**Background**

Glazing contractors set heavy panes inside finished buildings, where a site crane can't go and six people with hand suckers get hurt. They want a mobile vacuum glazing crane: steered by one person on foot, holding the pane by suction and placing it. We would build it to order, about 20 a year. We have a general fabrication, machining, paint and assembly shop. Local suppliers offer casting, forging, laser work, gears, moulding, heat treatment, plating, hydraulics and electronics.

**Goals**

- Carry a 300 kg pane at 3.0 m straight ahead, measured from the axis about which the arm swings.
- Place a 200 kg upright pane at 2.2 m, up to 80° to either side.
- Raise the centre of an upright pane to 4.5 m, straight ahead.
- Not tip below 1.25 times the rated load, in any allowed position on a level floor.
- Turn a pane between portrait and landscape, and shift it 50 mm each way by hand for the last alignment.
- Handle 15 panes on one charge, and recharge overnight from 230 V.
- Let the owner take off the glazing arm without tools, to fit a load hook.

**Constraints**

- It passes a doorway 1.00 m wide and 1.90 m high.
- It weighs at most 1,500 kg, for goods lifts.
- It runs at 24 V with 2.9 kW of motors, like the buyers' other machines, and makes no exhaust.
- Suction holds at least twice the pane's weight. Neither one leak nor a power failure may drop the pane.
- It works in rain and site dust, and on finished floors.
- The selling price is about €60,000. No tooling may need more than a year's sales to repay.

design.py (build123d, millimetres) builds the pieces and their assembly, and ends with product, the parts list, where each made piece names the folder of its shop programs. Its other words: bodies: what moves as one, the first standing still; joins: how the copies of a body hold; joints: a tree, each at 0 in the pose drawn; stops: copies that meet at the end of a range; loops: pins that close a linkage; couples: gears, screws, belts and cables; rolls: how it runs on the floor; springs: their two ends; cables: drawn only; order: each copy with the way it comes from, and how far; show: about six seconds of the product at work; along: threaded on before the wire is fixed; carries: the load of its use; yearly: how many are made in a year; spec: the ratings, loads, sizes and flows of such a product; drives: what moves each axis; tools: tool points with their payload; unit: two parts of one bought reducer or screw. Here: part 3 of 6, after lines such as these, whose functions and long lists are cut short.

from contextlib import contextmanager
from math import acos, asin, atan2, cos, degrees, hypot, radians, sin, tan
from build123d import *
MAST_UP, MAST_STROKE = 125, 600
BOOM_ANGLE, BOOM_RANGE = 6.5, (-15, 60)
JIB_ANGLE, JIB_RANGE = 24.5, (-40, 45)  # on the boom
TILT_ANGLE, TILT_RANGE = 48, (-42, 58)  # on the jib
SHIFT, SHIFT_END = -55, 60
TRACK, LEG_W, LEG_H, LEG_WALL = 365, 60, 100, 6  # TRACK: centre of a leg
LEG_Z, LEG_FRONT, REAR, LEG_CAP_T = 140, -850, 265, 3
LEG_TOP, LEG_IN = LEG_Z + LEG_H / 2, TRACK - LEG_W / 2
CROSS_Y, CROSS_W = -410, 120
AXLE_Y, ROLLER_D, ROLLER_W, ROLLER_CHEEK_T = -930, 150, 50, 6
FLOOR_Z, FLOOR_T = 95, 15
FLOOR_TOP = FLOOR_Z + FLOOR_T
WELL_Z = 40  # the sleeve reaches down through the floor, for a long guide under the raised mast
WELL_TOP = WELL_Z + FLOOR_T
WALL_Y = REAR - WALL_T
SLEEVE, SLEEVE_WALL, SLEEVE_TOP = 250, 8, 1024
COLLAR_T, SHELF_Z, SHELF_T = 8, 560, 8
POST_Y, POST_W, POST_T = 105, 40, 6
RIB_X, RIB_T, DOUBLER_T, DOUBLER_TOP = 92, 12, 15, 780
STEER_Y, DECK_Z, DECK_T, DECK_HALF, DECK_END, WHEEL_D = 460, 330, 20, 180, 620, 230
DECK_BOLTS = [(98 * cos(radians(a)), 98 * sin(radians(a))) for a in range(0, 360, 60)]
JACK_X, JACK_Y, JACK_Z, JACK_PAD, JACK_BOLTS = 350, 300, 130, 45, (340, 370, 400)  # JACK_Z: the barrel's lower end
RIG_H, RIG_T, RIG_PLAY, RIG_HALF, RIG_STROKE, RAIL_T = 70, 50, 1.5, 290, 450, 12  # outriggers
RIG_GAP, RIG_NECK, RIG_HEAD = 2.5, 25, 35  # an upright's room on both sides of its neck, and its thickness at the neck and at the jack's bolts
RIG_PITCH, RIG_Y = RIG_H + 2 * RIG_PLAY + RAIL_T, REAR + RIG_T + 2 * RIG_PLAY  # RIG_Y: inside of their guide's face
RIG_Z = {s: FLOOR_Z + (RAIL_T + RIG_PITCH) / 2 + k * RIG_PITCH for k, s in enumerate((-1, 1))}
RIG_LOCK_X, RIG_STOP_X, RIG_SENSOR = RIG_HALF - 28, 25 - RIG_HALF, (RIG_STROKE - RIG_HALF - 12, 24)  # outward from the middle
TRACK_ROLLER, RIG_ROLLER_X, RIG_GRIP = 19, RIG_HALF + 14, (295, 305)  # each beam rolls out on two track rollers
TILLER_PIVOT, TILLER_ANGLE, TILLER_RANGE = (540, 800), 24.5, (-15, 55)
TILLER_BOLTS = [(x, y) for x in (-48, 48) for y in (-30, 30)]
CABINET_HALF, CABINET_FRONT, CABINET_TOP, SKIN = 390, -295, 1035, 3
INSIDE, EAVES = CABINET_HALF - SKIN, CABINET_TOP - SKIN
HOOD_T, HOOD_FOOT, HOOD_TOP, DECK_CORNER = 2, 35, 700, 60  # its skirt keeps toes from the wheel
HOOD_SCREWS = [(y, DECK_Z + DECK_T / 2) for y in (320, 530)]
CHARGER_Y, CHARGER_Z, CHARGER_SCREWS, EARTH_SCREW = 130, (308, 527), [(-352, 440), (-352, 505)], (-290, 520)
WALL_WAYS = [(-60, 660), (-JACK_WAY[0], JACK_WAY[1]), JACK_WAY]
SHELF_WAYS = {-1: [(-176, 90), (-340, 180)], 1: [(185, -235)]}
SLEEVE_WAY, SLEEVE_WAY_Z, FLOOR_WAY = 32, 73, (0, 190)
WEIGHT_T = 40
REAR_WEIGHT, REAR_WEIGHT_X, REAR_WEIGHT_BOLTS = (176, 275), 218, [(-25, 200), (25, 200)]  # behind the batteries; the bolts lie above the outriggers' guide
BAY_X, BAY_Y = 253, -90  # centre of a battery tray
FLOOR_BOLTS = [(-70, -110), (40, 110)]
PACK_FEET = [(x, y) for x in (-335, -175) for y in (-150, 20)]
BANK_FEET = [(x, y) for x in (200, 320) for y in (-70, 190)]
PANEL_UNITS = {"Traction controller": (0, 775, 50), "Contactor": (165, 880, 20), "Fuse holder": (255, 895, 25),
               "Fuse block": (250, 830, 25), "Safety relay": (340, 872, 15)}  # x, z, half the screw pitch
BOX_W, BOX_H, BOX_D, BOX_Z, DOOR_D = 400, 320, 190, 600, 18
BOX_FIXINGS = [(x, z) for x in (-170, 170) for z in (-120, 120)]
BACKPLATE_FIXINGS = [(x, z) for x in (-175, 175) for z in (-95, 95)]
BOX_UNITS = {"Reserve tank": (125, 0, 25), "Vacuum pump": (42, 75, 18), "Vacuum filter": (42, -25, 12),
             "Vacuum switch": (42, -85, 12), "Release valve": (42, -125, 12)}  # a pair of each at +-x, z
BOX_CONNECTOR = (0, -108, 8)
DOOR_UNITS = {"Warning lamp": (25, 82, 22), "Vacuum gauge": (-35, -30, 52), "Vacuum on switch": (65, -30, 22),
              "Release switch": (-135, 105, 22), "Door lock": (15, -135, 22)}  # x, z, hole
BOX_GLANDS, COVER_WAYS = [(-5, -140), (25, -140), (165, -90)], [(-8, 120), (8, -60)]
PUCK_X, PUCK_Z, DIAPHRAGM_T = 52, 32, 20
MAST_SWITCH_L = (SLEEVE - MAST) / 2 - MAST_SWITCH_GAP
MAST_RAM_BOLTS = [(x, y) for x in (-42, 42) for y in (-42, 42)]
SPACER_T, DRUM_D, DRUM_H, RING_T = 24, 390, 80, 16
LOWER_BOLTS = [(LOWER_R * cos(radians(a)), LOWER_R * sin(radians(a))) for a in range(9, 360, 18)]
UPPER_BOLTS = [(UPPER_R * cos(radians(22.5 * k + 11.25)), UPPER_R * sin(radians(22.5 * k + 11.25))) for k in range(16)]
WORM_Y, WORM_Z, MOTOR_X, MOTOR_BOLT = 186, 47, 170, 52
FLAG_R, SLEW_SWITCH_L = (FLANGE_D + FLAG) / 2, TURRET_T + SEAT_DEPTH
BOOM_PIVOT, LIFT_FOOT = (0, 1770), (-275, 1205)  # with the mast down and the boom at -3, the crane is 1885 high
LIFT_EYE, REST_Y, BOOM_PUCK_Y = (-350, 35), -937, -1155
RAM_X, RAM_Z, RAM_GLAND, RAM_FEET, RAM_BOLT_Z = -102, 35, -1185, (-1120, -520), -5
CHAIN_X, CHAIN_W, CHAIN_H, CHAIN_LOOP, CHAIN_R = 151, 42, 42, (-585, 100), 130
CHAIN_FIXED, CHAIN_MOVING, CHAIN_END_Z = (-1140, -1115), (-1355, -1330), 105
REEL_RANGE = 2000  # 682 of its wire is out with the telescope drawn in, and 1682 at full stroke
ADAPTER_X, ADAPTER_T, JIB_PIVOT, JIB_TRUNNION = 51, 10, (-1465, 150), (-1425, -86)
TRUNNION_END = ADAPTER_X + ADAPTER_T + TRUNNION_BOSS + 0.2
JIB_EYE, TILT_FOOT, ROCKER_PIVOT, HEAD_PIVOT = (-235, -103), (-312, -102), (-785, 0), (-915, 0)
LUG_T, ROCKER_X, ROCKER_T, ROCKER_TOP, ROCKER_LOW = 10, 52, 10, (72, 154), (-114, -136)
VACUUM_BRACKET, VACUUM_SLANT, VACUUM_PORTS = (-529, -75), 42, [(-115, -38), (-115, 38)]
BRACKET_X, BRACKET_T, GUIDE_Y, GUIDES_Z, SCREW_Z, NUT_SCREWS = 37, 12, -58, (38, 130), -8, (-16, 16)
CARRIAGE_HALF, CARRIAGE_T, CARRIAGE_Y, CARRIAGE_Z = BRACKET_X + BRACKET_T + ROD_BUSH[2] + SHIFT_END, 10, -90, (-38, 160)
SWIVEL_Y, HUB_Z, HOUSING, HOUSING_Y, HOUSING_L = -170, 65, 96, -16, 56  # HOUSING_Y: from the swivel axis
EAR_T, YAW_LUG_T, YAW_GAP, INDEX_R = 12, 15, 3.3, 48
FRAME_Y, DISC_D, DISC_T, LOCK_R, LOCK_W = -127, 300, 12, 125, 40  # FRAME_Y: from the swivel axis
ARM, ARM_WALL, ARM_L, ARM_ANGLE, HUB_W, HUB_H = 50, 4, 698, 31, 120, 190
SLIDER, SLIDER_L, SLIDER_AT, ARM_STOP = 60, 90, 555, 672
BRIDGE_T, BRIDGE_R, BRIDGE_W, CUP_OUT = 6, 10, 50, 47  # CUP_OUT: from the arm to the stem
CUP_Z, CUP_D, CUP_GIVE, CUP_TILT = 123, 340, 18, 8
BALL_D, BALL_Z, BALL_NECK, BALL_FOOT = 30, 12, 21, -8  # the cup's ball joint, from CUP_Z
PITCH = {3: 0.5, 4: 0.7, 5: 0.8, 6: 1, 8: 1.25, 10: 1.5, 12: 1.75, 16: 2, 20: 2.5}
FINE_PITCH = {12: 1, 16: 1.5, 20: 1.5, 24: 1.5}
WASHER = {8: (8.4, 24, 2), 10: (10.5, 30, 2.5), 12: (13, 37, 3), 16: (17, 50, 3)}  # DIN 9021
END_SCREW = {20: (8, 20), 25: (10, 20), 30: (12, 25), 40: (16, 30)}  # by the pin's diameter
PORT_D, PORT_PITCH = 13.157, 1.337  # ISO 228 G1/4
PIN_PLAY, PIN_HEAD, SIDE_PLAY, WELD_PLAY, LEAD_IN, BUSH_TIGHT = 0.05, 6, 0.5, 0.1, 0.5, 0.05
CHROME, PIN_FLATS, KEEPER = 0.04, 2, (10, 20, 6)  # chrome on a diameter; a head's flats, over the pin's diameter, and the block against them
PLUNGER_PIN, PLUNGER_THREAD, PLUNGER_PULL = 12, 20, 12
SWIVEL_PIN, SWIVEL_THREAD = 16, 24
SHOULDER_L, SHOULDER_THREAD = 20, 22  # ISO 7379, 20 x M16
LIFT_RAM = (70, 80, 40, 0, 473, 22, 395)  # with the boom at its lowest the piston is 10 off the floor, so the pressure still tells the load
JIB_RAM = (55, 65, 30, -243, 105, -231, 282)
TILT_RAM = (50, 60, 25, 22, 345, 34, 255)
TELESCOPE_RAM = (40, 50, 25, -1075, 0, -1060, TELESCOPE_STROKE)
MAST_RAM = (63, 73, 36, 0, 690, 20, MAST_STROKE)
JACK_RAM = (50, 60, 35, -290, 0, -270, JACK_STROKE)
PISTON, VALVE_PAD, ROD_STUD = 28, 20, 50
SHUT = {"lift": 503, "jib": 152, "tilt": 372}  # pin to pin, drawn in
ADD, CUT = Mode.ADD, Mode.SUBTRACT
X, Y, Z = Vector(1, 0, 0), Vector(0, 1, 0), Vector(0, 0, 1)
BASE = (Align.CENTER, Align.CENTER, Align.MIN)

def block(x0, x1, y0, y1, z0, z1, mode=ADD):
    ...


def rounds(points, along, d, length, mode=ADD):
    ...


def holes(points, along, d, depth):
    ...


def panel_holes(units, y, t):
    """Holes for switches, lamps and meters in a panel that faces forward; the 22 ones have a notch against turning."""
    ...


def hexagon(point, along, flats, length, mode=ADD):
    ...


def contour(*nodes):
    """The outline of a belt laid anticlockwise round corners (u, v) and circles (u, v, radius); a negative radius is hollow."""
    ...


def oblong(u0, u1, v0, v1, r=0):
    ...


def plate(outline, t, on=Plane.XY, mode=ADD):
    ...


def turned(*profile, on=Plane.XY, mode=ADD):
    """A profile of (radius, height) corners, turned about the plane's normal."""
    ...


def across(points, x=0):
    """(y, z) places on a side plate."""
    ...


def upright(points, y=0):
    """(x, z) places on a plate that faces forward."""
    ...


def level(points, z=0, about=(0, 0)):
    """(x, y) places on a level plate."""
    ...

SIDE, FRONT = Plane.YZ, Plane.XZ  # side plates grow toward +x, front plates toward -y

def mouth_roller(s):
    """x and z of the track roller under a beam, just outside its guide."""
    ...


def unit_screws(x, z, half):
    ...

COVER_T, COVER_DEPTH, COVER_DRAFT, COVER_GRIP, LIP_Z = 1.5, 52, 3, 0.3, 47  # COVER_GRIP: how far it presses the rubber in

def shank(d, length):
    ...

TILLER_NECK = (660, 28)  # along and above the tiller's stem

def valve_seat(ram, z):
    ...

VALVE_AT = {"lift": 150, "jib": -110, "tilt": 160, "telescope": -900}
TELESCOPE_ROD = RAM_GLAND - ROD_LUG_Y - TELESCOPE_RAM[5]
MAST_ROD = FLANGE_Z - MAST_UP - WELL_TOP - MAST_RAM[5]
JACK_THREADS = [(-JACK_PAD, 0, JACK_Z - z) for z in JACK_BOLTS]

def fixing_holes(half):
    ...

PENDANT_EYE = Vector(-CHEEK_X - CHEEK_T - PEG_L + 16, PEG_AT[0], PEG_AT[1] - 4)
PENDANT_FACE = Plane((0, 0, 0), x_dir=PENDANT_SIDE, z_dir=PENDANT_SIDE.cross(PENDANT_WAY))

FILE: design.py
# ================================================================ vacuum
def make_box():
    with BuildPart() as box:
        plate(oblong(-BOX_W / 2, BOX_W / 2, -BOX_H / 2, BOX_H / 2, 4), BOX_D - DOOR_D, FRONT)
        plate(oblong(1.5 - BOX_W / 2, BOX_W / 2 - 1.5, 1.5 - BOX_H / 2, BOX_H / 2 - 1.5, 2.5), BOX_D, FRONT.offset(1.5), CUT)
        rounds(upright(BOX_FIXINGS + BACKPLATE_FIXINGS), -Y, 18, 14)
        holes(upright(BOX_FIXINGS), -Y, 8, 12)
        holes(upright(BACKPLATE_FIXINGS, -14), Y, 6, 12)
        holes(upright(COVER_WAYS), -Y, 30, 2)
        holes(level(BOX_GLANDS, -BOX_H / 2), Z, 16.5, 2)
    return box.part


def make_door():
    with BuildPart() as door:
        plate(oblong(-BOX_W / 2, BOX_W / 2, -BOX_H / 2, BOX_H / 2, 4), DOOR_D, FRONT.offset(BOX_D - DOOR_D))
        plate(oblong(1.5 - BOX_W / 2, BOX_W / 2 - 1.5, 1.5 - BOX_H / 2, BOX_H / 2 - 1.5, 2.5), DOOR_D - 2, FRONT.offset(BOX_D - DOOR_D), CUT)
        panel_holes(DOOR_UNITS.values(), 2 - BOX_D, 2)
    return door.part


def make_reserve_tank():
    with BuildPart() as tank:
        turned((0, -135), (25, -133), (38, -120), (38, 120), (25, 133), (0, 135), on=Plane((0, 0, 50), z_dir=Y))
        turned((0, -133), (24, -131), (36, -119), (36, 119), (24, 131), (0, 133), on=Plane((0, 0, 50), z_dir=Y), mode=CUT)
        block(-34, 34, -20, 20, 0, 13.5)
        fixing_holes(BOX_UNITS["Reserve tank"][2])
    return tank.part


def make_vacuum_pump():
    with BuildPart() as pump:
        block(-26, 26, -65, 10, 0, 12)
        rounds([(0, -15, 38)], Y, 50, 80)
        block(-24, 24, -65, -15, 12, 72)
        plate(oblong(-30, 30, -70, -10, 10), 18, Plane.XY.offset(72))  # diaphragm head
        fixing_holes(BOX_UNITS["Vacuum pump"][2])
    return pump.part


def make_vacuum_filter():
    with BuildPart() as unit:
        block(-22, 22, -10, 12, 0, 44)
        rounds([(0, -10, 24)], -Y, 34, 28)
        turned((0, 44), (8, 44), (8, 52), (11, 54), (11, 74), (7, 76), (0, 76))  # quick coupling
        fixing_holes(BOX_UNITS["Vacuum filter"][2])
    return unit.part


def make_vacuum_switch():
    with BuildPart() as unit:
        block(-22, 22, -12, 12, 0, 20)
        rounds([(-11, 0, 20), (11, 0, 20)], Z, 20, 40)
        fixing_holes(BOX_UNITS["Vacuum switch"][2])
    return unit.part


def make_release_valve():
    with BuildPart() as unit:
        block(-20, 20, -14, 14, 0, 28)
        for x in (-20, 1):
            plate(oblong(x, x + 19, -14, 14, 3), 36, Plane.XY.offset(28))  # coils: grip and release
        fixing_holes(BOX_UNITS["Release valve"][2])
    return unit.part


def make_vacuum_socket():
    with BuildPart() as socket:
        turned((0, -22), (5.5, -22), (5.5, 0), (12, 0), (12, 22), (15, 24), (15, 58), (12, 62), (0, 62))
        hexagon((0, 0, 0), Z, 24, 12)
        holes([(0, 0, -22)], Z, 8, 84)
    return socket.part


def make_vacuum_plug():
    with BuildPart() as plug:
        turned((0, 62), (9, 62), (9, 74), (12, 76), (12, 104), (0, 104))
        hexagon((0, 0, 90), Z, 24, 14)
        holes([(0, 0, 62)], Z, 8, 42)
        holes([(0, 0, 104)], -Z, 16, 12)
    return plug.part


ELBOW_STUD, TEE_STUD = 18, 8


def make_hose_fitting(stud, tail, *sides):
    """An elbow with one side, a tee with both; its body turns on the stud, which may end in a barbed tail."""
    with BuildPart() as fitting:
        rounds([(0, 0, -stud)], Z, 16, stud)
        for k in range(tail // 5):
            turned((0, 0), (5, 0), (4.4, -5), (0, -5), on=Plane.XY.offset(-stud - 5 * k))
        hexagon((0, 0, 0), Z, 20, 8)
        rounds([(0, 0, 8)], Z, 16, 26)
        for s in sides:
            rounds([(0, 0, 24)], s * X, 14, 28)
            hexagon((s * 14, 0, 24), s * X, 17, 10)
            holes([(0, 0, 24)], s * X, 7, 28)
        holes([(0, 0, -stud - tail)], Z, 7.5, stud + tail + 29)
    return fitting.part


def make_cup_plate():
    """The mouth of its socket meets the ball's neck at each end of the tilt."""
    mouth, slope = BALL_NECK / 2 / cos(radians(CUP_TILT)), tan(radians(CUP_TILT))
    with BuildPart() as cup:
        turned((0, 0), (24, 0), (30, 13), (150, 17), (150, 24), (24, 24), (17, 31), (0, 31))
        rounds([(-70, 0, 16)], -Z, 16, 24)  # hose nipple
        holes([(-70, 0, -8)], Z, 8, 32)
        turned((0, 0), (mouth + BALL_Z * slope, 0), (mouth, BALL_Z), (0, BALL_Z), mode=CUT)
        with Locations((0, 0, BALL_Z)):
            Sphere(BALL_D / 2 + 0.05, mode=CUT)
    return cup.part


def make_cup_ball():
    with BuildPart() as ball:
        with Locations((0, 0, BALL_Z)):
            Sphere(BALL_D / 2)
        rounds([(0, 0, BALL_FOOT)], Z, BALL_NECK, BALL_Z - BALL_FOOT)
        hexagon((0, 0, BALL_FOOT), Z, 24, 4)
        holes([(0, 0, BALL_FOOT)], Z, 16, 22)
    return ball.part


def make_cup_seal():
    with BuildPart() as seal:
        rim, slope = CUP_D / 2, tan(radians(COVER_DRAFT))
        turned((150, 12), (158, 12), (rim + 2 * slope, LIP_Z - 12), (rim - 4 * slope, LIP_Z - 6), (164, LIP_Z), (160, LIP_Z), (138, 32), (138, 24), (150, 24))
    return seal.part


# ================================================================ hand controls
def make_star_knob():
    with BuildPart() as knob:
        shank(10, 25)
        turned((0, 0), (10, 0), (12, 14), (27, 17), (27, 27), (22, 31), (0, 32))
        with PolarLocations(33, 6):
            Cylinder(10, 32, align=BASE, mode=CUT)
    return knob.part


def make_handwheel():
    with BuildPart() as wheel:
        turned((6, 0), (13, 0), (13, 20), (38, 22), (38, 30), (13, 27), (6, 27))
        with Locations((0, 0, 27)):
            Torus(44, 8)
        with PolarLocations(27, 3, 60):
            Cylinder(8, 40, align=BASE, mode=CUT)
        turned((0, 30), (6, 30), (9, 45), (9, 72), (6, 78), (0, 78), on=Plane((0, 44, 0)))
        holes([(-14, 0, 10)], X, 4, 28)
    return wheel.part


def make_plunger_body(pin, thread):
    with BuildPart() as body:
        rounds([(0, 0, -YAW_LUG_T)], Z, thread, YAW_LUG_T)
        hexagon((0, 0, 0), Z, {20: 22, 24: 27}[thread], 8)
        rounds([(0, 0, 8)], Z, thread, 16)
        holes([(0, 0, -YAW_LUG_T)], Z, pin + 0.05, 40)
        holes([(0, 0, -4)], Z, pin + 4, 4 + PLUNGER_PULL)
    return body.part


def make_plunger_pin(d):
    r, tip = d / 2, -YAW_LUG_T - PLUNGER_PULL
    with BuildPart() as pin:
        turned((0, tip), (r - 1, tip), (r, tip + 1), (r, -4), (r + 1.9, -4), (r + 1.9, 0), (r, 0), (r, 24.5), (r + 3, 24.5), (r + 3, 36), (15, 40), (15, 46), (10, 50), (0, 50))
    return pin.part


def make_grip():
    with BuildPart() as grip:
        shank(10, 15)
        turned((0, 0), (10, 0), (13, 30), (13, 84), (9, 90), (0, 90))
    return grip.part


def make_rest_buffer():
    with BuildPart() as buffer:
        shank(10, 12)
        turned((0, 0), (25, 0), (25, 64), (20, 70), (0, 70))
    return buffer.part


def chain_stations():
    """Where the links meet: a (y, z) place on the chain's middle line, and the way it runs there."""
    (y, z), r, pitch = CHAIN_LOOP, CHAIN_R - CHAIN_H / 2, 36
    yield from (((y - pitch * k, z - r), 0) for k in range(15))
    yield from (((y + r * sin(radians(a)), z - r * cos(radians(a))), a) for a in range(20, 180, 20))
    yield from (((y - pitch * k, z + r - (2.6 * k if k < 11 else 5.6 * k - 30)), 184 if k < 11 else 189) for k in range(20))


def chain_band(inset):
    r, (y, z), end = CHAIN_R - inset, CHAIN_LOOP, CHAIN_END_Z
    near, far, thick = CHAIN_FIXED[0] - 15, CHAIN_MOVING[0] - 15, CHAIN_H - 2 * inset
    return contour((near, z - r), (y, z, r), (-950, 203 - inset), (-1305, end + inset + thick), (far, end + inset + thick), (far, end + inset), (-1302, end + inset),
                   (-947, 203 - inset - thick), (y, z, thick - r), (near, z - r + thick))


def make_energy_chain(moving):
    with BuildPart() as chain:
        plate(chain_band(0), CHAIN_W, SIDE.offset(-CHAIN_W / 2))
        plate(chain_band(7), CHAIN_W - 8, SIDE.offset(4 - CHAIN_W / 2), CUT)
        seams = [Pos(0, *at) * Rot(a, 0, 0) for at, a in chain_stations()]
        with Locations(*[seam * Pos(s * CHAIN_W / 2, 0, 0) for seam in seams for s in (-1, 1)]):
            Box(3, 3, CHAIN_H + 14, mode=CUT)
        with Locations(*seams):
            Box(CHAIN_W - 12, 14, CHAIN_H + 14, mode=CUT)
        holes([(0, y, CHAIN_LOOP[1] - CHAIN_R) for y in CHAIN_FIXED] + [(0, y, CHAIN_END_Z) for y in CHAIN_MOVING], Z, 6, 7)
        block(-CHAIN_W, CHAIN_W, CHAIN_MOVING[0] - 20, CHAIN_LOOP[0] - 18, CHAIN_LOOP[1] - 20, 300, Mode.INTERSECT if moving else CUT)
    return chain.part


# ================================================================ the pieces
S235, S355, PIN_STEEL, FREE_CUTTING, ACETAL = "mild steel S235", "structural steel S355", "alloy steel 42CrMo4", "free-cutting steel 11SMnPb30", "acetal (POM)"
GREY, BLUE, YELLOW, BLACK, DARK = "#aeb3b9 paint", "#1d5685 paint", "#d9c514 paint", "#1b1d1f paint", "#44484c paint"
ZINC, YELLOW_ZINC, WHITE, RED, RUBBER = "zinc steel", "brass", "white plastic", "#b8261c plastic", "black rubber"
DRIVE_UNIT = "drive unit 24 V 0.7 kW: motor, spring brake, bevel gearbox 25:1, 230 wheel, steering bearing"
TILLER = "tiller with 30 N m torque hinge, self-centring accelerator, belly switch, and a brake switch for its raised and lowered ends"
JACK, MAST_CYLINDER = "hydraulic jack cylinder 50/35 x 100 with check valve", "hydraulic cylinder 63/36 x 600 with holding valve"
LIFT_CYLINDER, TELESCOPE_CYLINDER = "hydraulic cylinder 70/40 x 395, bushed eyes", "hydraulic cylinder 40/25 x 1000"
JIB_CYLINDER, TILT_CYLINDER = "hydraulic cylinder 55/30 x 282, solid trunnions and bushed eye", "hydraulic cylinder 50/25 x 255, bushed eyes"
SLEW_DRIVE, SLEW_MOTOR = "slewing ring with worm gearbox 60:1, self-locking, with cam limit switch", "orbital hydraulic motor 80 cm3 with 14 MPa crossover relief valves"
POWER_PACK = "hydraulic power pack 24 V 2.2 kW, 1.7 cm3 gear pump, 22 MPa relief valve, filter, 15 L tank"
PENDANT, ENCLOSURE = "pendant station, 12 buttons, speed knob and emergency stop", "steel wall enclosure 400 x 320 x 190 with door"
CHAIN = "energy chain 42 x 42, bend radius 110, 1.7 m, with end brackets"
VACUUM_COUPLING, CUP = "straight-through vacuum quick coupling DN8", "vacuum cup 340, rubber seal on aluminium plate, with friction ball joint"
PLUNGER, SWIVEL_PLUNGER = "spring-loaded index plunger 12, M20 x 1.5", "spring-loaded index plunger 16, hardened, M24 x 1.5"
CAM_FOLLOWER = "sealed track roller bearing KR19, M8 stud"
NEAR_BEARING, FAR_BEARING = "banded thrust ball bearing 51104, 20 x 35 x 10", "banded thrust ball bearing 51101, 12 x 26 x 9"


def made(material, finish, threads=None):
    return {"material": material, "finish": finish, **({"threads": threads} if threads else {})}


def bought(what, finish, grams, threads=None):
    return {"bought": what, "finish": finish, "grams": grams, **({"threads": threads} if threads else {})}


def male(d, start, end, pitch=None):
    return {"male": True, "d": d, "pitch": pitch or PITCH[d], "from": list(start), "to": list(end)}


def female(d, points, along, depth, pitch=None):
    return [{"male": False, "d": d, "pitch": pitch or PITCH[d], "from": list(p), "to": list(Vector(p) + along * depth)} for p in points]


def trunnion_threads(end):
    return [t for s in (-1, 1) for t in female(END_SCREW[30][0], [(s * end, 0, 0)], -s * X, END_SCREW[30][1])]


def valve_threads(ram, name):
    return female(6, valve_seat(ram, VALVE_AT[name]), Y, 11)


def barrel_thread(d, wall):
    return [male(d, (0, 0, -wall), (0, 0, -wall - 12), 1.5)]


def panel_threads(unit):
    return female(5, [(-unit[2], 0, 0), (unit[2], 0, 0)], Z, 10)


pieces = {
    "Leg": made(S355, GREY),
    "Leg cap": made(S235, GREY),
    "Cross tube": made(S355, GREY),
    "Roller cheek": made(S355, GREY),
    "Roller guard": made(S235, YELLOW),
    "Floor": made(S355, GREY),
    "Well plate": made(S355, GREY),
    "Bulkhead": made(S355, BLUE),
    "Console": made(S235, BLUE),
    "Sleeve": made(S355, GREY),
    "Front rib": made(S355, GREY),
    "Rear rib": made(S355, GREY),
    "Doubler": made(S355, GREY),
    "Outrigger rail": made(S355, GREY),
    "Outrigger face": made(S355, GREY),
    "Near outrigger": made(S355, GREY),
    "Far outrigger": made(S355, GREY),
    "Pump shelf": made(S235, GREY),
    "Valve shelf": made(S235, GREY),
    "Post": made(S235, GREY),
    "Collar": made(S355, GREY),
    "Deck": made(S355, GREY),
    "Deck rib": made(S355, GREY),
    "Floor weight": made(S235, GREY),
    "Rear weight": made(S235, GREY),
    "Battery tray": made(S235, BLACK),
    "Tray end": made(S235, BLACK),
    "Battery bar": made(S235, BLACK),
    "Roller axle": made(PIN_STEEL, ZINC),
    "Roller spacer": made(FREE_CUTTING, ZINC),
    "Bearing spacer": made(FREE_CUTTING, ZINC),
    "Cover": made(S235, BLUE),
    "Rain hood": made(S235, BLUE),
    "Side panel": made(S235, BLUE),
    "Charger panel": made(S235, BLUE),
    "Upper panel": made(S235, BLUE),
    "Lid": made(S235, BLUE),
    "Rear lid": made(S235, BLUE),
    "Hood": made(S235, BLUE),
    "Hood top": made(S235, BLUE),
    "Switch panel": made("aluminium 5052-H32", "aluminium"),
    "Valve board": made("FR4", "green"),
    "Backplate": made(S235, ZINC),
    "Mast": made(S355, GREY),
    "Diaphragm": made(S355, GREY),
    "Mast flange": made(S355, GREY),
    "Ring spacer": made(S355, YELLOW_ZINC),
    "Mast puck": made(ACETAL, WHITE),

    "Mast pad": made(ACETAL, WHITE),
    "Pad frame": made(S355, ZINC),
    "Turret plate": made(S355, GREY),
    "Cheek": made(S355, GREY),
    "Cheek web": made(S355, GREY),
    "Pendant peg": made(FREE_CUTTING, ZINC, [male(10, (0, 0, 0), (0, 0, -14))]),
    "Boom pin": made(PIN_STEEL, "chrome"),
    "Lift pin": made(PIN_STEEL, "chrome"),
    "Jib pin": made(PIN_STEEL, "chrome"),
    "Lug pin": made(PIN_STEEL, "chrome"),
    "Rocker pin": made(PIN_STEEL, "chrome"),
    "Guide rod": made(PIN_STEEL, "chrome"),
    "Tool pin": made(PIN_STEEL, ZINC),
    "Foot pin": made(PIN_STEEL, "chrome"),
    "Pin keeper": made(S235, GREY),
    "Boom boss": made(S355, GREY),
    "Jib boss": made(S355, GREY),
    "Nose boss": made(S355, GREY),
    "Rocker boss": made(S355, GREY),
    "Link boss": made(S355, GREY),
    "Trunnion boss": made(S355, GREY),
    "Head boss": made(S355, GREY),
    "Boom": made(S355, GREY),
    "Keel": made(S355, GREY),
    "Keel floor": made(S355, GREY),
    "Mouth plate": made(S355, GREY),
    "Rest post": made(S355, GREY),
    "Rest plug": made(S355, GREY),
    "Chain tray": made(S235, GREY),
    "Boom puck": made(ACETAL, WHITE),
    "Inner boom": made(S355, GREY),
    "Inner end": made(S355, GREY),
    "Rear guide": made(ACETAL, WHITE),
    "Head plate": made(S355, GREY),
    "Head tie": made(S355, GREY),
    "Rod lug": made(S355, GREY),
    "Chain shelf": made(S355, GREY),
    "Hose bracket": made(S235, GREY),
    "Adapter plate": made(S355, GREY),
    "Far adapter plate": made(S355, GREY),
    "Upper web": made(S355, GREY),
    "Lower web": made(S355, GREY),
    "Jib": made(S355, GREY),
    "Jib cap": made(S355, GREY),
    "Jib nose": made(S355, GREY),
    "Jib lug": made(S355, GREY),
    "Coupler bracket": made(S355, GREY),
    "Vacuum bracket": made(S355, GREY),
    "Rocker": made(S355, GREY),
    "Link web": made(S355, GREY),
    "Bracket plate": made(S355, GREY),
    "Bracket web": made(S355, GREY),
    "Journal": made(PIN_STEEL, "steel"),
    "Shift nut": made("phosphor bronze", "bronze", female(16, [(0, 0, 0)], Z, 25)),
    "Lead screw": made("steel C45", "blackened steel", [male(16, (0, 0, 1 - CARRIAGE_HALF), (0, 0, CARRIAGE_HALF - 1))]),
    "Carriage plate": made(S355, GREY),
    "Carriage near side": made(S355, GREY),
    "Carriage far side": made(S355, GREY),
    "Swivel lug": made(S355, GREY),
    "Swivel ear": made(S355, GREY),
    "Bearing housing": made(S355, GREY),
    "Lock web": made(S355, GREY),
    "Lock plate": made(S355, GREY),
    "Spindle": made(PIN_STEEL, "blackened steel"),
    "Disc": made(S355, GREY),
    "Hub": made(S355, GREY),
    "Tee plate": made(S235, GREY),
    "Arm": made(S355, GREY),
    "Slider": made(S235, ZINC),
    "Slider plate": made(S355, ZINC),
    "Bridge": made(S355, ZINC),
    "Stem guide": made(S235, ZINC),
    "Stem": made(PIN_STEEL, ZINC),
    "Cup spring": made("spring steel", ZINC),
    "Cup cover": made("PVC", "#d9c514 plastic"),
    "Slew flag": made(S235, GREY),
    "Roller": bought("polyurethane wheel 150 x 50 on an iron core, 47 bearing seats, 900 kg", "#a98d5c plastic", 3200),
    "Roller bearing inner": {"bought": "BEARING 6204"},
    "Roller bearing outer": {"bought": "BEARING 6204"},
    "Steering ring": bought(DRIVE_UNIT, "steel", 4200, female(10, level(DECK_BOLTS), -Z, 22)),
    "Drive gearbox": bought(DRIVE_UNIT, DARK, 17000),
    "Drive motor": bought(DRIVE_UNIT, BLACK, 15000, female(10, level(TILLER_BOLTS, 340), -Z, 20)),
    "Drive wheel": bought(DRIVE_UNIT, "#a98d5c plastic", 7500),
    "Tiller foot": bought(TILLER, DARK, 3500),
    "Tiller arm": bought(TILLER, GREY, 3200),
    "Tiller head": bought(TILLER, "black plastic", 1300),
    "Throttle": bought(TILLER, "#12806e plastic", 40),
    "Belly button": bought(TILLER, RED, 40),
    "Jack barrel": bought(JACK, BLACK, 5000, female(12, JACK_THREADS, X, 16) + female(PORT_D, [(0, 0, JACK_RAM[3])], Z, 14, PORT_PITCH)),
    "Jack rod": bought(JACK, "chrome", 3200),
    "Mast barrel": bought(MAST_CYLINDER, BLACK, 8800, female(10, level(MAST_RAM_BOLTS), Z, 18)),
    "Mast rod": bought(MAST_CYLINDER, "chrome", 9800, [male(20, (0, 0, MAST_ROD), (0, 0, MAST_ROD + ROD_STUD))]),
    "Lift barrel": bought(LIFT_CYLINDER, BLACK, 7500, valve_threads(LIFT_RAM, "lift")),
    "Lift rod": bought(LIFT_CYLINDER, "chrome", 6800),
    "Telescope barrel": bought(TELESCOPE_CYLINDER, BLACK, 7600, valve_threads(TELESCOPE_RAM, "telescope")),
    "Telescope rod": bought(TELESCOPE_CYLINDER, "chrome", 4600, [male(20, (0, 0, TELESCOPE_ROD), (0, 0, TELESCOPE_ROD + ROD_STUD))]),
    "Jib barrel": bought(JIB_CYLINDER, BLACK, 4600, trunnion_threads(TRUNNION_END) + valve_threads(JIB_RAM, "jib")),
    "Jib rod": bought(JIB_CYLINDER, "chrome", 2800),
    "Tilt barrel": bought(TILT_CYLINDER, BLACK, 3500, valve_threads(TILT_RAM, "tilt")),
    "Tilt rod": bought(TILT_CYLINDER, "#55585c paint", 2400),
    "Holding valve": bought("double counterbalance valve G1/4, 25 MPa, flanged", ZINC, 1300, female(PORT_D, [(0, -36, 0)], Y, 14, PORT_PITCH)),
    "Pressure sensor": bought("pressure transducer 25 MPa, 24 V, G1/4", "stainless steel", 50, [male(PORT_D, (0, 0, 0), (0, 0, -12), PORT_PITCH)]),
    "Port plug": bought("DIN 908 plug G1/4", ZINC, 16, [male(PORT_D, (0, 0, 0), (0, 0, -12), PORT_PITCH)]),
    "Slew housing": bought(SLEW_DRIVE, "#7d8a80 paint", 29000, female(12, level(LOWER_BOLTS), Z, 19) + female(10, [(MOTOR_X, WORM_Y + s * MOTOR_BOLT, WORM_Z) for s in (-1, 1)], -X, 20)),
    "Slew ring": bought(SLEW_DRIVE, "blackened steel", 25000, female(12, level(UPPER_BOLTS, DRUM_H + RING_T), -Z, RING_T - 0.5)),
    "Slew worm": bought(SLEW_DRIVE, "steel", 2800),
    "Slew motor": bought(SLEW_MOTOR, BLACK, 4000),
    "Slew motor shaft": bought(SLEW_MOTOR, "steel", 500),
    "Power pack": bought(POWER_PACK, BLACK, 21000, female(8, level(PACK_FEET), Z, 12)),
    "Oil tank": bought(POWER_PACK, WHITE, 14000),
    "Rubber mount": bought("rubber mount 40 x 20, M8 male and female", RUBBER, 60, [male(8, (0, 0, 20), (0, 0, 31))] + female(8, [(0, 0, 0)], Z, 10)),
    "Valve bank": bought("proportional valve bank, 7 sections, 24 V 0.8 A coils, with manual overrides except on the slewing and jack sections, 25 MPa", DARK, 19000, female(8, level(BANK_FEET), Z, 15)),
    "Bulkhead fitting": bought("bulkhead hose fitting 10L, M16 x 1.5", "chrome", 70, [male(16, (0, 0, 0), (0, 0, -22), 1.5)]),
    "Oil coupling": bought("flat-face quick coupling DN6, bulkhead, M16 x 1.5", "chrome", 330, [male(16, (0, 0, 0), (0, 0, -26), 1.5)]),
    "Vacuum coupling": bought("straight-through vacuum quick coupling DN8, nickel-plated, bulkhead, M16 x 1.5", "chrome", 190, [male(16, (0, 0, 0), (0, 0, -26), 1.5)]),
    "Battery": bought("sealed lead-acid traction battery 6 V 180 Ah", "#50555a plastic", 32000),
    "Charger": bought("battery charger 230 V to 24 V 20 A", "#b9bdb8 paint", 3000, female(6, upright(CHARGER_SCREWS, WALL_Y), -Y, 14)),
    "Traction controller": bought("traction controller 24 V 90 A with brake output", "black plastic", 1100, panel_threads(PANEL_UNITS["Traction controller"])),
    "Contactor": bought("main contactor 24 V 200 A", "black plastic", 450, panel_threads(PANEL_UNITS["Contactor"])),
    "Fuse holder": bought("fuse holder with 160 A fuse", RED, 120, panel_threads(PANEL_UNITS["Fuse holder"])),
    "Fuse block": bought("blade fuse block with negative bus: 30 A, 15 A, two 5 A and 2 A fuses", "black plastic", 110, panel_threads(PANEL_UNITS["Fuse block"])),
    "Proximity switch": bought("inductive proximity switch M12 x 1, short, normally closed, with its nut, 24 V, range 4", "brass", 25, [male(12, (0, 0, 0), (0, 0, -YAW_LUG_T), FINE_PITCH[12])]),
    "Mast switch": bought("inductive proximity switch M12 x 1, normally closed, with its nut, 24 V, range 4", "brass", 30, [male(12, (0, 0, 0), (0, 0, -MAST_SWITCH_L), FINE_PITCH[12])]),
    "Slew switch": bought("inductive proximity switch M12 x 1, flush, normally open, with its nut, 24 V, range 4", "brass", 30,
                          [male(12, (0, 0, 0), (0, 0, -SLEW_SWITCH_L), FINE_PITCH[12])]),
    "Safety relay": bought("modular programmable safety relay 24 V: 8 analogue and 28 switch inputs, 20 outputs of 2 A, 16 A safety contacts", "#d9c514 plastic", 750,
                           panel_threads(PANEL_UNITS["Safety relay"])),
    "Boom sensor": bought(f"draw-wire length sensor {REEL_RANGE} with inclinometer, 24 V, two 4-20 mA outputs", "black plastic", 600),
    "Inclinometer": bought("inclinometer 360 deg, 24 V, 4-20 mA", "black plastic", 90),
    "Charge meter": bought("hour meter and charge indicator 24 V", "black plastic", 120, barrel_thread(52, SKIN)),
    "Key switch": bought("key switch 22 mm, 24 V 6 A", "chrome", 80, barrel_thread(22, SKIN)),
    "Stop button": bought("emergency stop button 22 mm, 24 V 6 A", RED, 80, barrel_thread(22, SKIN)),
    "Jack switch": bought("selector switch 22 mm, sprung to centre, 24 V 6 A", "black plastic", 60, barrel_thread(22, SKIN)),
    "Horn": bought("overload horn 24 V 0.5 A", "#7f8a8c paint", 400, [male(16, (0, 0, 0), (0, 0, -14), 1.5)]),
    "Pendant": bought(PENDANT, "#e0c81e plastic", 1100),
    "Pendant button": bought(PENDANT, "#c9c9a8 plastic", 8),
    "Pendant stop": bought(PENDANT, RED, 40),
    "Remote": bought("two-button pendant switch for the vacuum, 24 V", "#d9b414 plastic", 400),
    "Vacuum box": bought(ENCLOSURE, "#c9cdc9 paint", 4600, female(8, upright(BOX_FIXINGS), -Y, 12) + female(6, upright(BACKPLATE_FIXINGS, -14), Y, 12)),
    "Box door": bought(ENCLOSURE, "#c9cdc9 paint", 2200),
    "Reserve tank": bought("vacuum reservoir 1 L", "aluminium", 500, panel_threads(BOX_UNITS["Reserve tank"])),
    "Vacuum pump": bought("diaphragm vacuum pump 24 V 2 A, 28 L/min, with check valve", "black plastic", 1100, panel_threads(BOX_UNITS["Vacuum pump"])),
    "Vacuum filter": bought("vacuum line filter G1/4 with water bowl, gauge port and DN8 quick coupling", WHITE, 120, panel_threads(BOX_UNITS["Vacuum filter"])),
    "Vacuum switch": bought("twin vacuum switch: two ports, two adjustable changeover contacts, 24 V 5 A", "brass", 160, panel_threads(BOX_UNITS["Vacuum switch"])),
    "Release valve": bought("bistable 3/2 vacuum valve G1/4, two coils 24 V 0.3 A, with position contact", "black plastic", 300, panel_threads(BOX_UNITS["Release valve"])),
    "Box connector": bought("keyed 12-pole plug and socket with terminals, 24 V 7.5 A", "black plastic", 70, panel_threads(BOX_CONNECTOR)),
    "Warning lamp": bought("red warning lamp with buzzer, power-failure alarm and standby battery, 24 V 3 W", "#b8320f plastic", 180, barrel_thread(22, 2)),
    "Vacuum gauge": bought("duplex vacuum gauge 50, two needles, panel mount", "chrome", 130, barrel_thread(52, 2)),
    "Vacuum on switch": bought("two-pole selector switch 22 mm, 24 V 6 A", WHITE, 60, barrel_thread(22, 2)),
    "Release switch": bought("guarded push button 22 mm, 24 V 6 A", "#b9a42a plastic", 60, barrel_thread(22, 2)),
    "Door lock": bought("quarter-turn lock", "#55585c paint", 50, barrel_thread(22, 2)),
    "Ring nut 22": bought("panel ring nut M22 x 1.5", "black plastic", 3, female(22, [(0, 0, 0)], Z, 6, 1.5)),
    "Ring nut 52": bought("panel ring nut M52 x 1.5", "black plastic", 8, female(52, [(0, 0, 0)], Z, 6, 1.5)),
    "Vacuum socket": bought(VACUUM_COUPLING, "brass", 150),
    "Vacuum plug": bought(VACUUM_COUPLING, "chrome", 90, female(16, [(0, 0, 104)], -Z, 12, 1.5)),
    "Elbow": bought("swivel hose elbow 8 mm, M16 x 1.5", "brass", 60, [male(16, (0, 0, 0), (0, 0, -ELBOW_STUD), 1.5)]),
    "Tee": bought("swivel hose tee 8 mm, M16 x 1.5, with hose tail", "brass", 75, [male(16, (0, 0, 0), (0, 0, -TEE_STUD), 1.5)]),
    "Cup plate": bought(CUP, "#45494b paint", 1900),
    "Cup ball": bought(CUP, "stainless steel", 100, female(16, [(0, 0, BALL_FOOT)], Z, 22)),
    "Cup seal": bought(CUP, RUBBER, 700),
    "Star knob": bought("star knob 54 with M10 x 25 stud", "black plastic", 55, [male(10, (0, 0, 0), (0, 0, -25))]),
    "Handwheel": bought("handwheel 100 with crank handle, bore 12", "black plastic", 220),
    "Plunger body": bought(PLUNGER, "blackened steel", 70, [male(PLUNGER_THREAD, (0, 0, 0), (0, 0, -YAW_LUG_T), FINE_PITCH[PLUNGER_THREAD])]),
    "Plunger pin": bought(PLUNGER, "black plastic", 65),
    "Swivel plunger body": bought(SWIVEL_PLUNGER, "blackened steel", 100, [male(SWIVEL_THREAD, (0, 0, 0), (0, 0, -YAW_LUG_T), FINE_PITCH[SWIVEL_THREAD])]),
    "Swivel plunger pin": bought(SWIVEL_PLUNGER, "black plastic", 105),
    "Grip": bought("cylindrical grip 26 x 90 with M10 stud", "black plastic", 60, [male(10, (0, 0, 0), (0, 0, -15))]),
    "Track stud": bought(CAM_FOLLOWER, "steel", 16, [male(8, (0, 0, 0), (0, 0, -20))]),
    "Track roller": bought(CAM_FOLLOWER, "steel", 14),
    "Rest buffer": bought("rubber buffer 50 x 70 with M10 stud", RUBBER, 190, [male(10, (0, 0, 0), (0, 0, -12))]),
    "Energy chain": bought(CHAIN, "#3f4443 plastic", 700, female(6, [(0, y, CHAIN_LOOP[1] - CHAIN_R) for y in CHAIN_FIXED], Z, 7)),
    "Energy chain run": bought(CHAIN, "#3f4443 plastic", 600, female(6, [(0, y, CHAIN_END_Z) for y in CHAIN_MOVING], Z, 7)),
    "Boom plug": bought("ribbed tube insert 140 x 100", "#a9adb0 plastic", 90),
    "Arm plug": bought("ribbed tube insert 50 x 50", "#73787b plastic", 15),
    "Bush 20": bought("solid bronze flanged bush with graphite plugs, 75 MPa, 20 x 26 x 16", "bronze", 35),
    "Bush 25": bought("solid bronze flanged bush with graphite plugs, 75 MPa, 25 x 32 x 20", "bronze", 55),
    "Bush 30": bought("solid bronze flanged bush with graphite plugs, 75 MPa, 30 x 38 x 25", "bronze", 90),
    "Bush 40": bought("solid bronze flanged bush with graphite plugs, 75 MPa, 40 x 50 x 32", "bronze", 180),
    "Link bush": bought("wrapped PTFE-bronze flanged bush 40 x 44 x 26", "bronze", 65),
    "Rod bush": bought("wrapped PTFE-bronze flanged bush 30 x 34 x 16", "bronze", 32),
    "Stem bush": bought("wrapped PTFE-bronze bush 20 x 23 x 15", "bronze", 11),
    "Adapter bush": bought("wrapped PTFE-bronze bush 30 x 34 x 20", "bronze", 32),
    "Bearing cone": bought("tapered roller bearing 32009, 45 x 75 x 20", "steel", 220),
    "Bearing cup": bought("tapered roller bearing 32009, 45 x 75 x 20", "steel", 120),
    "Nilos ring": bought("Nilos sealing ring for bearing 32009", ZINC, 8),
    "Near shaft race": bought(NEAR_BEARING, "steel", 20),
    "Near housing race": bought(NEAR_BEARING, "steel", 20),
    "Far shaft race": bought(FAR_BEARING, "steel", 11),
    "Far housing race": bought(FAR_BEARING, "steel", 11),
    "Slotted nut": bought("self-locking bearing nut KM9, M45 x 1.5", "steel", 120, female(45, [(0, 0, 0)], Z, 10, 1.5)),
    "Shoulder screw": bought("ISO 7379 shoulder screw 20 x 20, M16", "blackened steel", 150, [male(16, (0, 0, -SHOULDER_L), (0, 0, -SHOULDER_L - SHOULDER_THREAD))]),
    "Shim": bought("DIN 988 shim washer 20 x 28 x 1.5", "steel", 4),
    "Large bushing": bought("nylon cable bushing for a 60 hole", "black plastic", 6),
    "Sleeve bushing": bought("nylon cable bushing for a 32 hole", "black plastic", 2),
    "Box bushing": bought("nylon cable bushing for a 30 hole", "black plastic", 3),
    "Lynch pin": bought("lynch pin clip 6 x 45", YELLOW_ZINC, 25),
    "Spring pin": bought("ISO 8752 spring pin 4 x 26", "blackened steel", 2),
    "Weld nut": bought("DIN 929 steel weld nut M10", ZINC, 10, female(10, [(0, 0, 0)], Z, 8)),
    "Panel spacer": bought("steel spacer 18 x 8.4 x 10", ZINC, 15),
    "Filter mat": bought("coarse filter mat of open-cell foam with self-adhesive edge, 28 x 264 x 15", WHITE, 3),
    "Guide sleeve": bought("steel spacer 14 x 10.5 x 25", ZINC, 13),
    "Board spacer": bought("nylon spacer 6 x 3.2 x 8", WHITE, 1),
    "Tie rod": {"bought": "ROD M10x420"},
    "Long dowel": {"bought": "ISO2338 10x60"},
    "Short dowel": {"bought": "ISO2338 10x30"},
    "Gland": {"bought": "GLAND M16"},
    "Thin nut": {"bought": "ISO4035 M16x1.5"},
    "Jam nut": {"bought": "ISO4035 M16"},
    "Locknut M6": {"bought": "ISO7040 M6"},
    "Locknut M10": {"bought": "ISO7040 M10"},
    "Locknut M20": {"bought": "ISO7040 M20"},
    "Washer M10": {"bought": "ISO7089 M10"},
}
for name, piece in pieces.items():
    if "material" in piece:
        piece["folder"] = name.lower().replace(" ", "_")
pieces["Cup cover"]["flexible"] = True


def raised(point, angle):
    return Pos(0, *point) * Rot(-angle, 0, 0)


def spot(frame, x=0, y=0, z=0):
    return (frame * Pos(x, y, z)).position


def heading(frame, way):
    return spot(frame, *way) - frame.position


def aimed(start, end):
    """A cylinder's or link's frame: z runs from one pin to the other."""
    return Plane(start, x_dir=X, z_dir=end - start).location


def facing(point, way):
    return Plane(point, z_dir=way).location


GROUND = Location()
BOOM = raised(BOOM_PIVOT, BOOM_ANGLE)
JIB = BOOM * raised(JIB_PIVOT, JIB_ANGLE)
ROCKER = JIB * raised(ROCKER_PIVOT, 0)
HEAD = JIB * raised(HEAD_PIVOT, TILT_ANGLE)
CARRIAGE = HEAD * Pos(SHIFT, 0, 0)
SWIVEL = CARRIAGE * Pos(0, SWIVEL_Y, HUB_Z)
FRAME = SWIVEL * Pos(0, FRAME_Y, 0) * Rot(90, 0, 0)
STEERING = Pos(0, STEER_Y, DECK_Z)
TILLER_ARM = raised(TILLER_PIVOT, -TILLER_ANGLE)
TILLER_HEAD = TILLER_ARM * Pos(0, *TILLER_NECK)
LINK = aimed(spot(HEAD, 0, GUIDE_Y, GUIDES_Z[1]), spot(ROCKER, 0, *ROCKER_TOP))
PINS = {"lift": (Vector(0, *LIFT_FOOT), spot(BOOM, 0, *LIFT_EYE)), "jib": (spot(BOOM, 0, *JIB_TRUNNION), spot(JIB, 0, *JIB_EYE)),
        "tilt": (spot(JIB, 0, *TILT_FOOT), spot(ROCKER, 0, *ROCKER_LOW))}
RAM = {name: aimed(*ends) for name, ends in PINS.items()}
RAM["telescope"] = BOOM * Pos(RAM_X, RAM_GLAND, RAM_Z) * Rot(90, 0, 0)
OUT = {name: (b - a).length - SHUT[name] for name, (a, b) in PINS.items()}
SIDES = {-1: "near", 1: "far"}
JACKS = {s: Pos(s * JACK_X, JACK_Y, JACK_Z) * Rot(0, 0, 90 - 90 * s) * Rot(180, 0, 0) for s in SIDES}
BOX = Pos(0, CABINET_FRONT, BOX_Z)
VACUUM = JIB * Pos(0, *VACUUM_BRACKET) * Rot(VACUUM_SLANT, 0, 0)
CORNERS = [(sx, sy) for sy in (1, -1) for sx in (-1, 1)]
ROOT_X = ARM / 2 / cos(radians(ARM_ANGLE))
# Each arm's frame: x runs out along it, z toward the pane; INWARD is the side of y that faces its neighbour.
ARMS = [FRAME * Pos(sx * ROOT_X, sy * HUB_H / 2, 0) * Rot(0, 0, sy * (90 - sx * ARM_ANGLE)) for sx, sy in CORNERS]
INWARD = [sx * sy for sx, sy in CORNERS]
SLIDERS = [arm * Pos(SLIDER_AT, 0.5 * side, 0) for arm, side in zip(ARMS, INWARD)]
STEMS = [slider * Pos(0, -side * CUP_OUT, 0) for slider, side in zip(SLIDERS, INWARD)]
CORD_SIDES = [Rot(0, 0, a) for a in (-60, 90, -30, -90)]
PENDANT_FRAME = Pos(PENDANT_EYE) * PENDANT_FACE.location
LEVEL_AXIS = Rot(0, 90, 0)  # lays a turned piece along +x

where = {name: [] for name in pieces}
bodies, joins, order, locks, track_rollers = {"chassis": []}, [], [], {}, {}
benches = [order]
link = {"body": "chassis", "frame": GROUND}


def on(body, frame=None):
    """What is fitted next belongs to this body, and its places are given in this frame."""
    link.update(body=body, frame=frame or link["frame"])


def copy(name, at=GROUND, body=None, **held):
    """One more copy of a piece; held names its joins, such as weld=["Leg-1"]."""
    where[name].append(link["frame"] * at)
    new = f"{name}-{len(where[name])}"
    bodies.setdefault(body or link["body"], []).append(new)
    joins.extend([new, other, kind] for kind, others in held.items() for other in others)
    return new


def put(copies, *moves, **more):
    """A step of the order; the moves lead from its place outward."""
    path = [heading(link["frame"], move) for move in moves]
    way = {"from": list(path[0].normalized()), "travel": round(path[0].length)} if len(path) == 1 else {"path": [list(move) for move in path]}
    benches[-1].append({"put": copies, **way, **more})


def fit(name, at, *moves, **held):
    new = copy(name, at, **held)
    put([new], *moves)
    return new


@contextmanager
def bench(name, *moves):
    """What is fitted inside is built aside, and then brought in as one."""
    outside = dict(link)
    benches.append([])
    yield
    steps = benches.pop()
    link.update(outside)
    benches[-1].append({"group": name, "steps": steps})
    put(["@" + name], *moves)


# Every screw that has no locknut is fitted with medium thread locker.
SCREWS = {"Bolt": "ISO4017", "Cap screw": "ISO4762", "Button screw": "ISO7380", "Flat screw": "ISO10642"}


def screws(kind, d, length, points, way, singly=False):
    """Screws whose heads lie at the points and look along way."""
    name = f"{kind} M{d}x{length}"
    pieces.setdefault(name, {"bought": f"{SCREWS[kind]} M{d}x{length}", **({"finish": YELLOW_ZINC} if kind == "Bolt" else {})})
    where.setdefault(name, [])
    new = [copy(name, facing(p, way)) for p in points]
    for step in [[screw] for screw in new] if singly else [new]:
        put(step, way * (length + 10))
    return new


def wide_washer(d):
    name = f"Wide washer M{d}"
    pieces.setdefault(name, bought(f"DIN 9021 washer M{d}", YELLOW_ZINC, round(WASHER[d][1] ** 2 * WASHER[d][2] / 180)))
    where.setdefault(name, [])
    return name


def keeper(host, d, point, half, toward):
    """A block welded on a fork's far side, where a flat of the pin's head will lie; it gives the way that this flat looks."""
    way = Vector(0, *toward).normalized()
    middle = Vector(half + KEEPER[2] / 2, *point) + way * ((d + PIN_FLATS + KEEPER[0]) / 2 + SIDE_PLAY)
    fit("Pin keeper", Plane(middle, x_dir=way, z_dir=X).location, X * 30, weld=[host])
    return heading(link["frame"], way)


def end_screw(d, end, way):
    screw, length = END_SCREW[d]
    fit(wide_washer(screw), facing(end, way), way * 30)
    screws("Bolt", screw, length, [end + way * WASHER[screw][2]], way)


def pinned(name, d, point, half, flat=Z, side=1):
    """A pivot pin from one side, its wide washer and bolt from the other."""
    head = Plane((side * half, *point), x_dir=heading(link["frame"].inverse(), flat), z_dir=-side * X)
    pin = fit(name, head.location, side * X * (2 * half + 20))
    end_screw(d, Vector(-side * half, *point), -side * X)
    return pin


def bushed(name, boss, point, half):
    for s in (-1, 1):
        fit(name, facing((s * half, *point), s * X), s * X * 50, press=[boss])


def pair(name, inner, t, move, at=GROUND, **held):
    """Two side plates, the near one first."""
    return [fit(name, at * Pos(x, 0, 0), move or s * X * 150, **held) for s, x in ((-1, -inner - t), (1, inner))]


def holding_valve(name, ram, move):
    """The lift cylinder's carries the sensor of the load limiter."""
    foot = Vector(0, -ram[1] / 2 - VALVE_PAD, VALVE_AT[name])
    fit("Holding valve", Pos(foot), move)
    screws("Cap screw", 6, 45, [Vector(p) - Y * 36 for p in valve_seat(ram, VALVE_AT[name])], -Y)
    fit("Pressure sensor" if name == "lift" else "Port plug", facing(foot - Y * 36, -Y), -Y * 30)


def cylinder(name, ram, *moves):
    """A cylinder with its holding valve."""
    outside, title = dict(link), name.capitalize()
    on(name + " barrel", RAM[name])
    case = copy(title + " barrel")
    rod = copy(title + " rod", Pos(0, 0, ram[5] + OUT[name]), name + " rod")
    put([case, rod], *moves)
    holding_valve(name, ram, -Y * 60)
    link.update(outside)


def track_roller(name, body, point, way):
    """Its stud is screwed into the body; the roller is a body of its own."""
    on(body, GROUND)
    roller = copy("Track roller", facing(point, way), name)
    put([copy("Track stud", facing(point, way)), roller], way * 25)
    track_rollers[name] = (body, Vector(point) + way * 6)
    return roller


def plunger(name, body, frame, *moves, kind="Plunger"):
    """An index plunger on the body; its pin is a body of its own."""
    on(body, frame)
    case, pin = copy(kind + " body"), copy(kind + " pin", body=name)
    put([case, pin], *moves)
    locks[name] = {"on": body, "frame": frame, "case": case, "pin": pin}


def through_panel(name, points, way, wall, nut="Thin nut"):
    """Fittings with a thin nut behind the panel."""
    put([copy(name, Plane(p, x_dir=X if way.Z else Z, z_dir=way).location) for p in points], way * 70)
    put([copy(nut, facing(Vector(p) - way * wall, -way)) for p in points], -way * 45)


def mounted(name, x, z, half, y, wall):
    """A unit on a panel that faces forward, screwed from behind."""
    fit(name, Pos(x, y - wall, z) * Rot(90, 0, 0), -Y * 150)
    screws("Cap screw", 5, 12, upright(unit_screws(x, z, half), y), Y)


# ---------------------------------------------------------------- chassis weldment (MAG), painted after welding
floor = fit("Floor", Pos(0, 0, FLOOR_Z), Z * 100)
sleeve = fit("Sleeve", Pos(0, 0, WELL_TOP), Z * 100, weld=[floor])
fit("Well plate", Pos(0, 0, WELL_Z), -Z * 30, weld=[sleeve])
rear_ribs = pair("Rear rib", PUCK_X - RIB_T / 2, RIB_T, Y * 200, weld=[floor, sleeve])
fit("Doubler", Pos(0, SLEEVE / 2 + DOUBLER_T, 0), Y * 200, weld=[sleeve])
wall = fit("Bulkhead", Pos(0, REAR, 0), Y * 100, weld=[floor, *rear_ribs])
cross = fit("Cross tube", Pos(-LEG_IN, CROSS_Y, LEG_Z), -Y * 100, weld=[floor])
pair("Front rib", RIB_X, RIB_T, Z * 1000, weld=[floor, sleeve, cross])
for s, shelf in ((-1, "Pump shelf"), (1, "Valve shelf")):
    leg = fit("Leg", Pos(s * TRACK, REAR - LEG_CAP_T, LEG_Z), s * X * 200, weld=[floor, cross, wall])
    fit("Leg cap", Pos(s * TRACK, REAR, LEG_Z), Y * 50, weld=[leg])
    cheeks = pair("Roller cheek", LEG_W / 2, ROLLER_CHEEK_T, None, Pos(s * TRACK, 0, 0), weld=[leg])
    fit("Roller guard", Pos(s * TRACK - LEG_W / 2, 0, 0), -Y * 200, weld=cheeks)
    shelf = fit(shelf, Pos(0, 0, SHELF_Z), s * X * 350, weld=[sleeve, wall])
    fit("Doubler", Rot(0, 0, -90 * s) * Pos(0, SLEEVE / 2 + DOUBLER_T, 0), s * X * 200, weld=[sleeve, shelf])
    fit("Post", Pos(s * (INSIDE - POST_T / 2) - POST_T / 2, 0, 0), s * X * 100, weld=[leg, shelf])
fit("Collar", Pos(0, 0, SLEEVE_TOP), Z * 100, weld=[sleeve, wall, "Post-1", "Post-2"])
rails = [fit("Outrigger rail", Pos(0, 0, FLOOR_Z + k * RIG_PITCH), Y * 100, weld=[wall]) for k in range(3)]
fit("Outrigger face", Pos(0, RIG_Y + YAW_LUG_T, 0), Y * 100, weld=rails)
deck = fit("Deck", Pos(0, 0, DECK_Z), Y * 100, weld=[wall])
pair("Deck rib", 150, RIB_T, Y * 400, Pos(0, 0, DECK_Z + DECK_T), weld=[wall, deck])

for point in upright(WALL_WAYS, REAR):
    fit("Large bushing", facing(point, Y), Y * 30, press=[wall])
for s, shelf in ((-1, "Pump shelf-1"), (1, "Valve shelf-1")):
    for point in level(SHELF_WAYS[s], SHELF_Z + SHELF_T):
        fit("Large bushing", Pos(point), Z * 30, press=[shelf])
fit("Sleeve bushing", facing((0, SLEEVE / 2, SLEEVE_WAY_Z), Y), Y * 30, press=[sleeve])
fit("Large bushing", facing((*FLOOR_WAY, FLOOR_Z), -Z), -Z * 80, press=[floor])
fit("Charger", GROUND, -X * 200)
screws("Cap screw", 6, 25, upright(CHARGER_SCREWS, REAR), Y)  # later on, the near outrigger is pulled out to reach them

# ---------------------------------------------------------------- outriggers, rollers, drive unit, tiller
rig_stops = {}
for s, side in SIDES.items():
    x, z = mouth_roller(s)
    track_roller(side + " mouth roller", "chassis", (x, RIG_Y, z), -Y)
    on(side + " outrigger", GROUND)
    with bench(side + " outrigger", s * X * 650):
        fit(side.capitalize() + " outrigger", Pos(0, RIG_Y - RIG_PLAY, 0), Z * 100)
        put([copy("Jack barrel", JACKS[s]), copy("Jack rod", JACKS[s] * Pos(0, 0, JACK_RAM[5]), side + " jack")], s * X * 100)
        screws("Bolt", 12, 50, [(s * (JACK_X - JACK_PAD - RIG_HEAD), JACK_Y, z) for z in JACK_BOLTS], -s * X)
        fit("Pressure sensor", Pos(s * JACK_X, JACK_Y, JACK_Z - JACK_RAM[3]), Z * 30)
        fit("Grip", facing((s * RIG_GRIP[0], RIG_Y - RIG_PLAY, RIG_GRIP[1]), Y), Y * 40)
    rig_stops[s] = track_roller(side + " tail roller", side + " outrigger", (s * RIG_STOP_X, RIG_Y - RIG_PLAY, RIG_Z[s]), Y)
    plunger(side + " outrigger lock", "chassis", facing((s * RIG_LOCK_X, RIG_Y + YAW_LUG_T, RIG_Z[s]), Y), Z * 60)
    on("chassis", GROUND)
    fit("Proximity switch", facing((s * RIG_SENSOR[0], RIG_Y + YAW_LUG_T, RIG_Z[s] + RIG_SENSOR[1]), Y), Y * 40)
for s, name in ((-1, "near roller"), (1, "far roller")):
    on("chassis", Pos(s * TRACK, AXLE_Y, ROLLER_D / 2))
    with bench(name, -Z * 200):
        roller = fit("Roller", LEVEL_AXIS, Z * 100, body=name)
        fit("Bearing spacer", Pos(14 - ROLLER_W / 2, 0, 0) * LEVEL_AXIS, X * 80)
        for side in (-1, 1):
            seat = facing((side * ROLLER_W / 2, 0, 0), -side * X)
            put([copy("Roller bearing outer", seat, name, press=[roller]), copy("Roller bearing inner", seat)], side * X * 50)
            fit("Roller spacer", facing((side * ROLLER_W / 2, 0, 0), side * X), side * X * 30)
    pinned("Roller axle", 20, (0, 0), LEG_W / 2 + ROLLER_CHEEK_T, side=s)

on("chassis", STEERING)
put([copy("Steering ring"), copy("Drive gearbox", body="steering"), copy("Drive motor", body="steering"),
     copy("Drive wheel", Pos(0, 0, WHEEL_D / 2 - DECK_Z) * LEVEL_AXIS, "drive wheel")], -Z * 650)
screws("Cap screw", 10, 35, level(DECK_BOLTS, DECK_T), Z)
on("tiller", GROUND)
put([copy("Tiller foot", body="steering"), copy("Tiller arm", TILLER_ARM), copy("Tiller head", TILLER_HEAD), copy("Belly button", TILLER_HEAD * Pos(0, 160, 52)),
     *[copy("Throttle", TILLER_HEAD * Pos(x, 165, 40)) for x in (-84, 48)]], Z * 500)
on("steering")
screws("Cap screw", 10, 25, level(TILLER_BOLTS, DECK_Z + 352, (0, STEER_Y)), Z)
on("chassis")
with bench("hood", Y * 1200):
    hood = fit("Hood", GROUND, Z * 100)
    fit("Hood top", Pos(0, 0, HOOD_TOP), Z * 50, weld=[hood])
for s in (-1, 1):
    screws("Button screw", 6, 12, across(HOOD_SCREWS, s * (DECK_HALF + HOOD_T)), s * X)

# ---------------------------------------------------------------- counterweights, power pack, valves, electrics, batteries
for s in (-1, 1):
    bay = Pos(s * BAY_X, BAY_Y, FLOOR_TOP) * Rot(0, 0, 90 - 90 * s)
    for k in (0, 1):
        fit("Rear weight", Pos(s * REAR_WEIGHT_X, WALL_Y - k * WEIGHT_T, FLOOR_TOP), Z * 85, -Y * 1200)
    screws("Bolt", 12, 100, [(s * REAR_WEIGHT_X + x, WALL_Y - 2 * WEIGHT_T, FLOOR_TOP + z) for x, z in REAR_WEIGHT_BOLTS], -Y)
    fit("Floor weight", bay * Pos(0, 0, WEIGHT_T) * Rot(180, 0, 0), Z * 85, -Y * 1200)
    fit("Floor weight", bay * Pos(0, 0, WEIGHT_T), Z * 45, -Y * 1200)
    screws("Bolt", 12, 80, [spot(bay, x, y, -FLOOR_T) for x, y in FLOOR_BOLTS], -Z)
with bench("power pack", -Y * 700):
    seat = Pos(0, 0, SHELF_Z + SHELF_T + 20)
    put([copy("Power pack", seat), copy("Oil tank", seat)], Z * 100)
    put([copy("Rubber mount", Pos(p)) for p in level(PACK_FEET, SHELF_Z + SHELF_T)], -Z * 40)
screws("Bolt", 8, 16, level(PACK_FEET, SHELF_Z), -Z)
fit("Valve bank", Pos(0, 0, SHELF_Z + SHELF_T), Z * 5, -Y * 700)
screws("Bolt", 8, 20, level(BANK_FEET, SHELF_Z), -Z)
put([copy("Mast barrel", Pos(0, 0, WELL_TOP)), copy("Mast rod", Pos(0, 0, WELL_TOP + MAST_RAM[5] + MAST_UP), "mast")], Z * 1000)
screws("Button screw", 10, 30, level(MAST_RAM_BOLTS, WELL_Z), -Z)
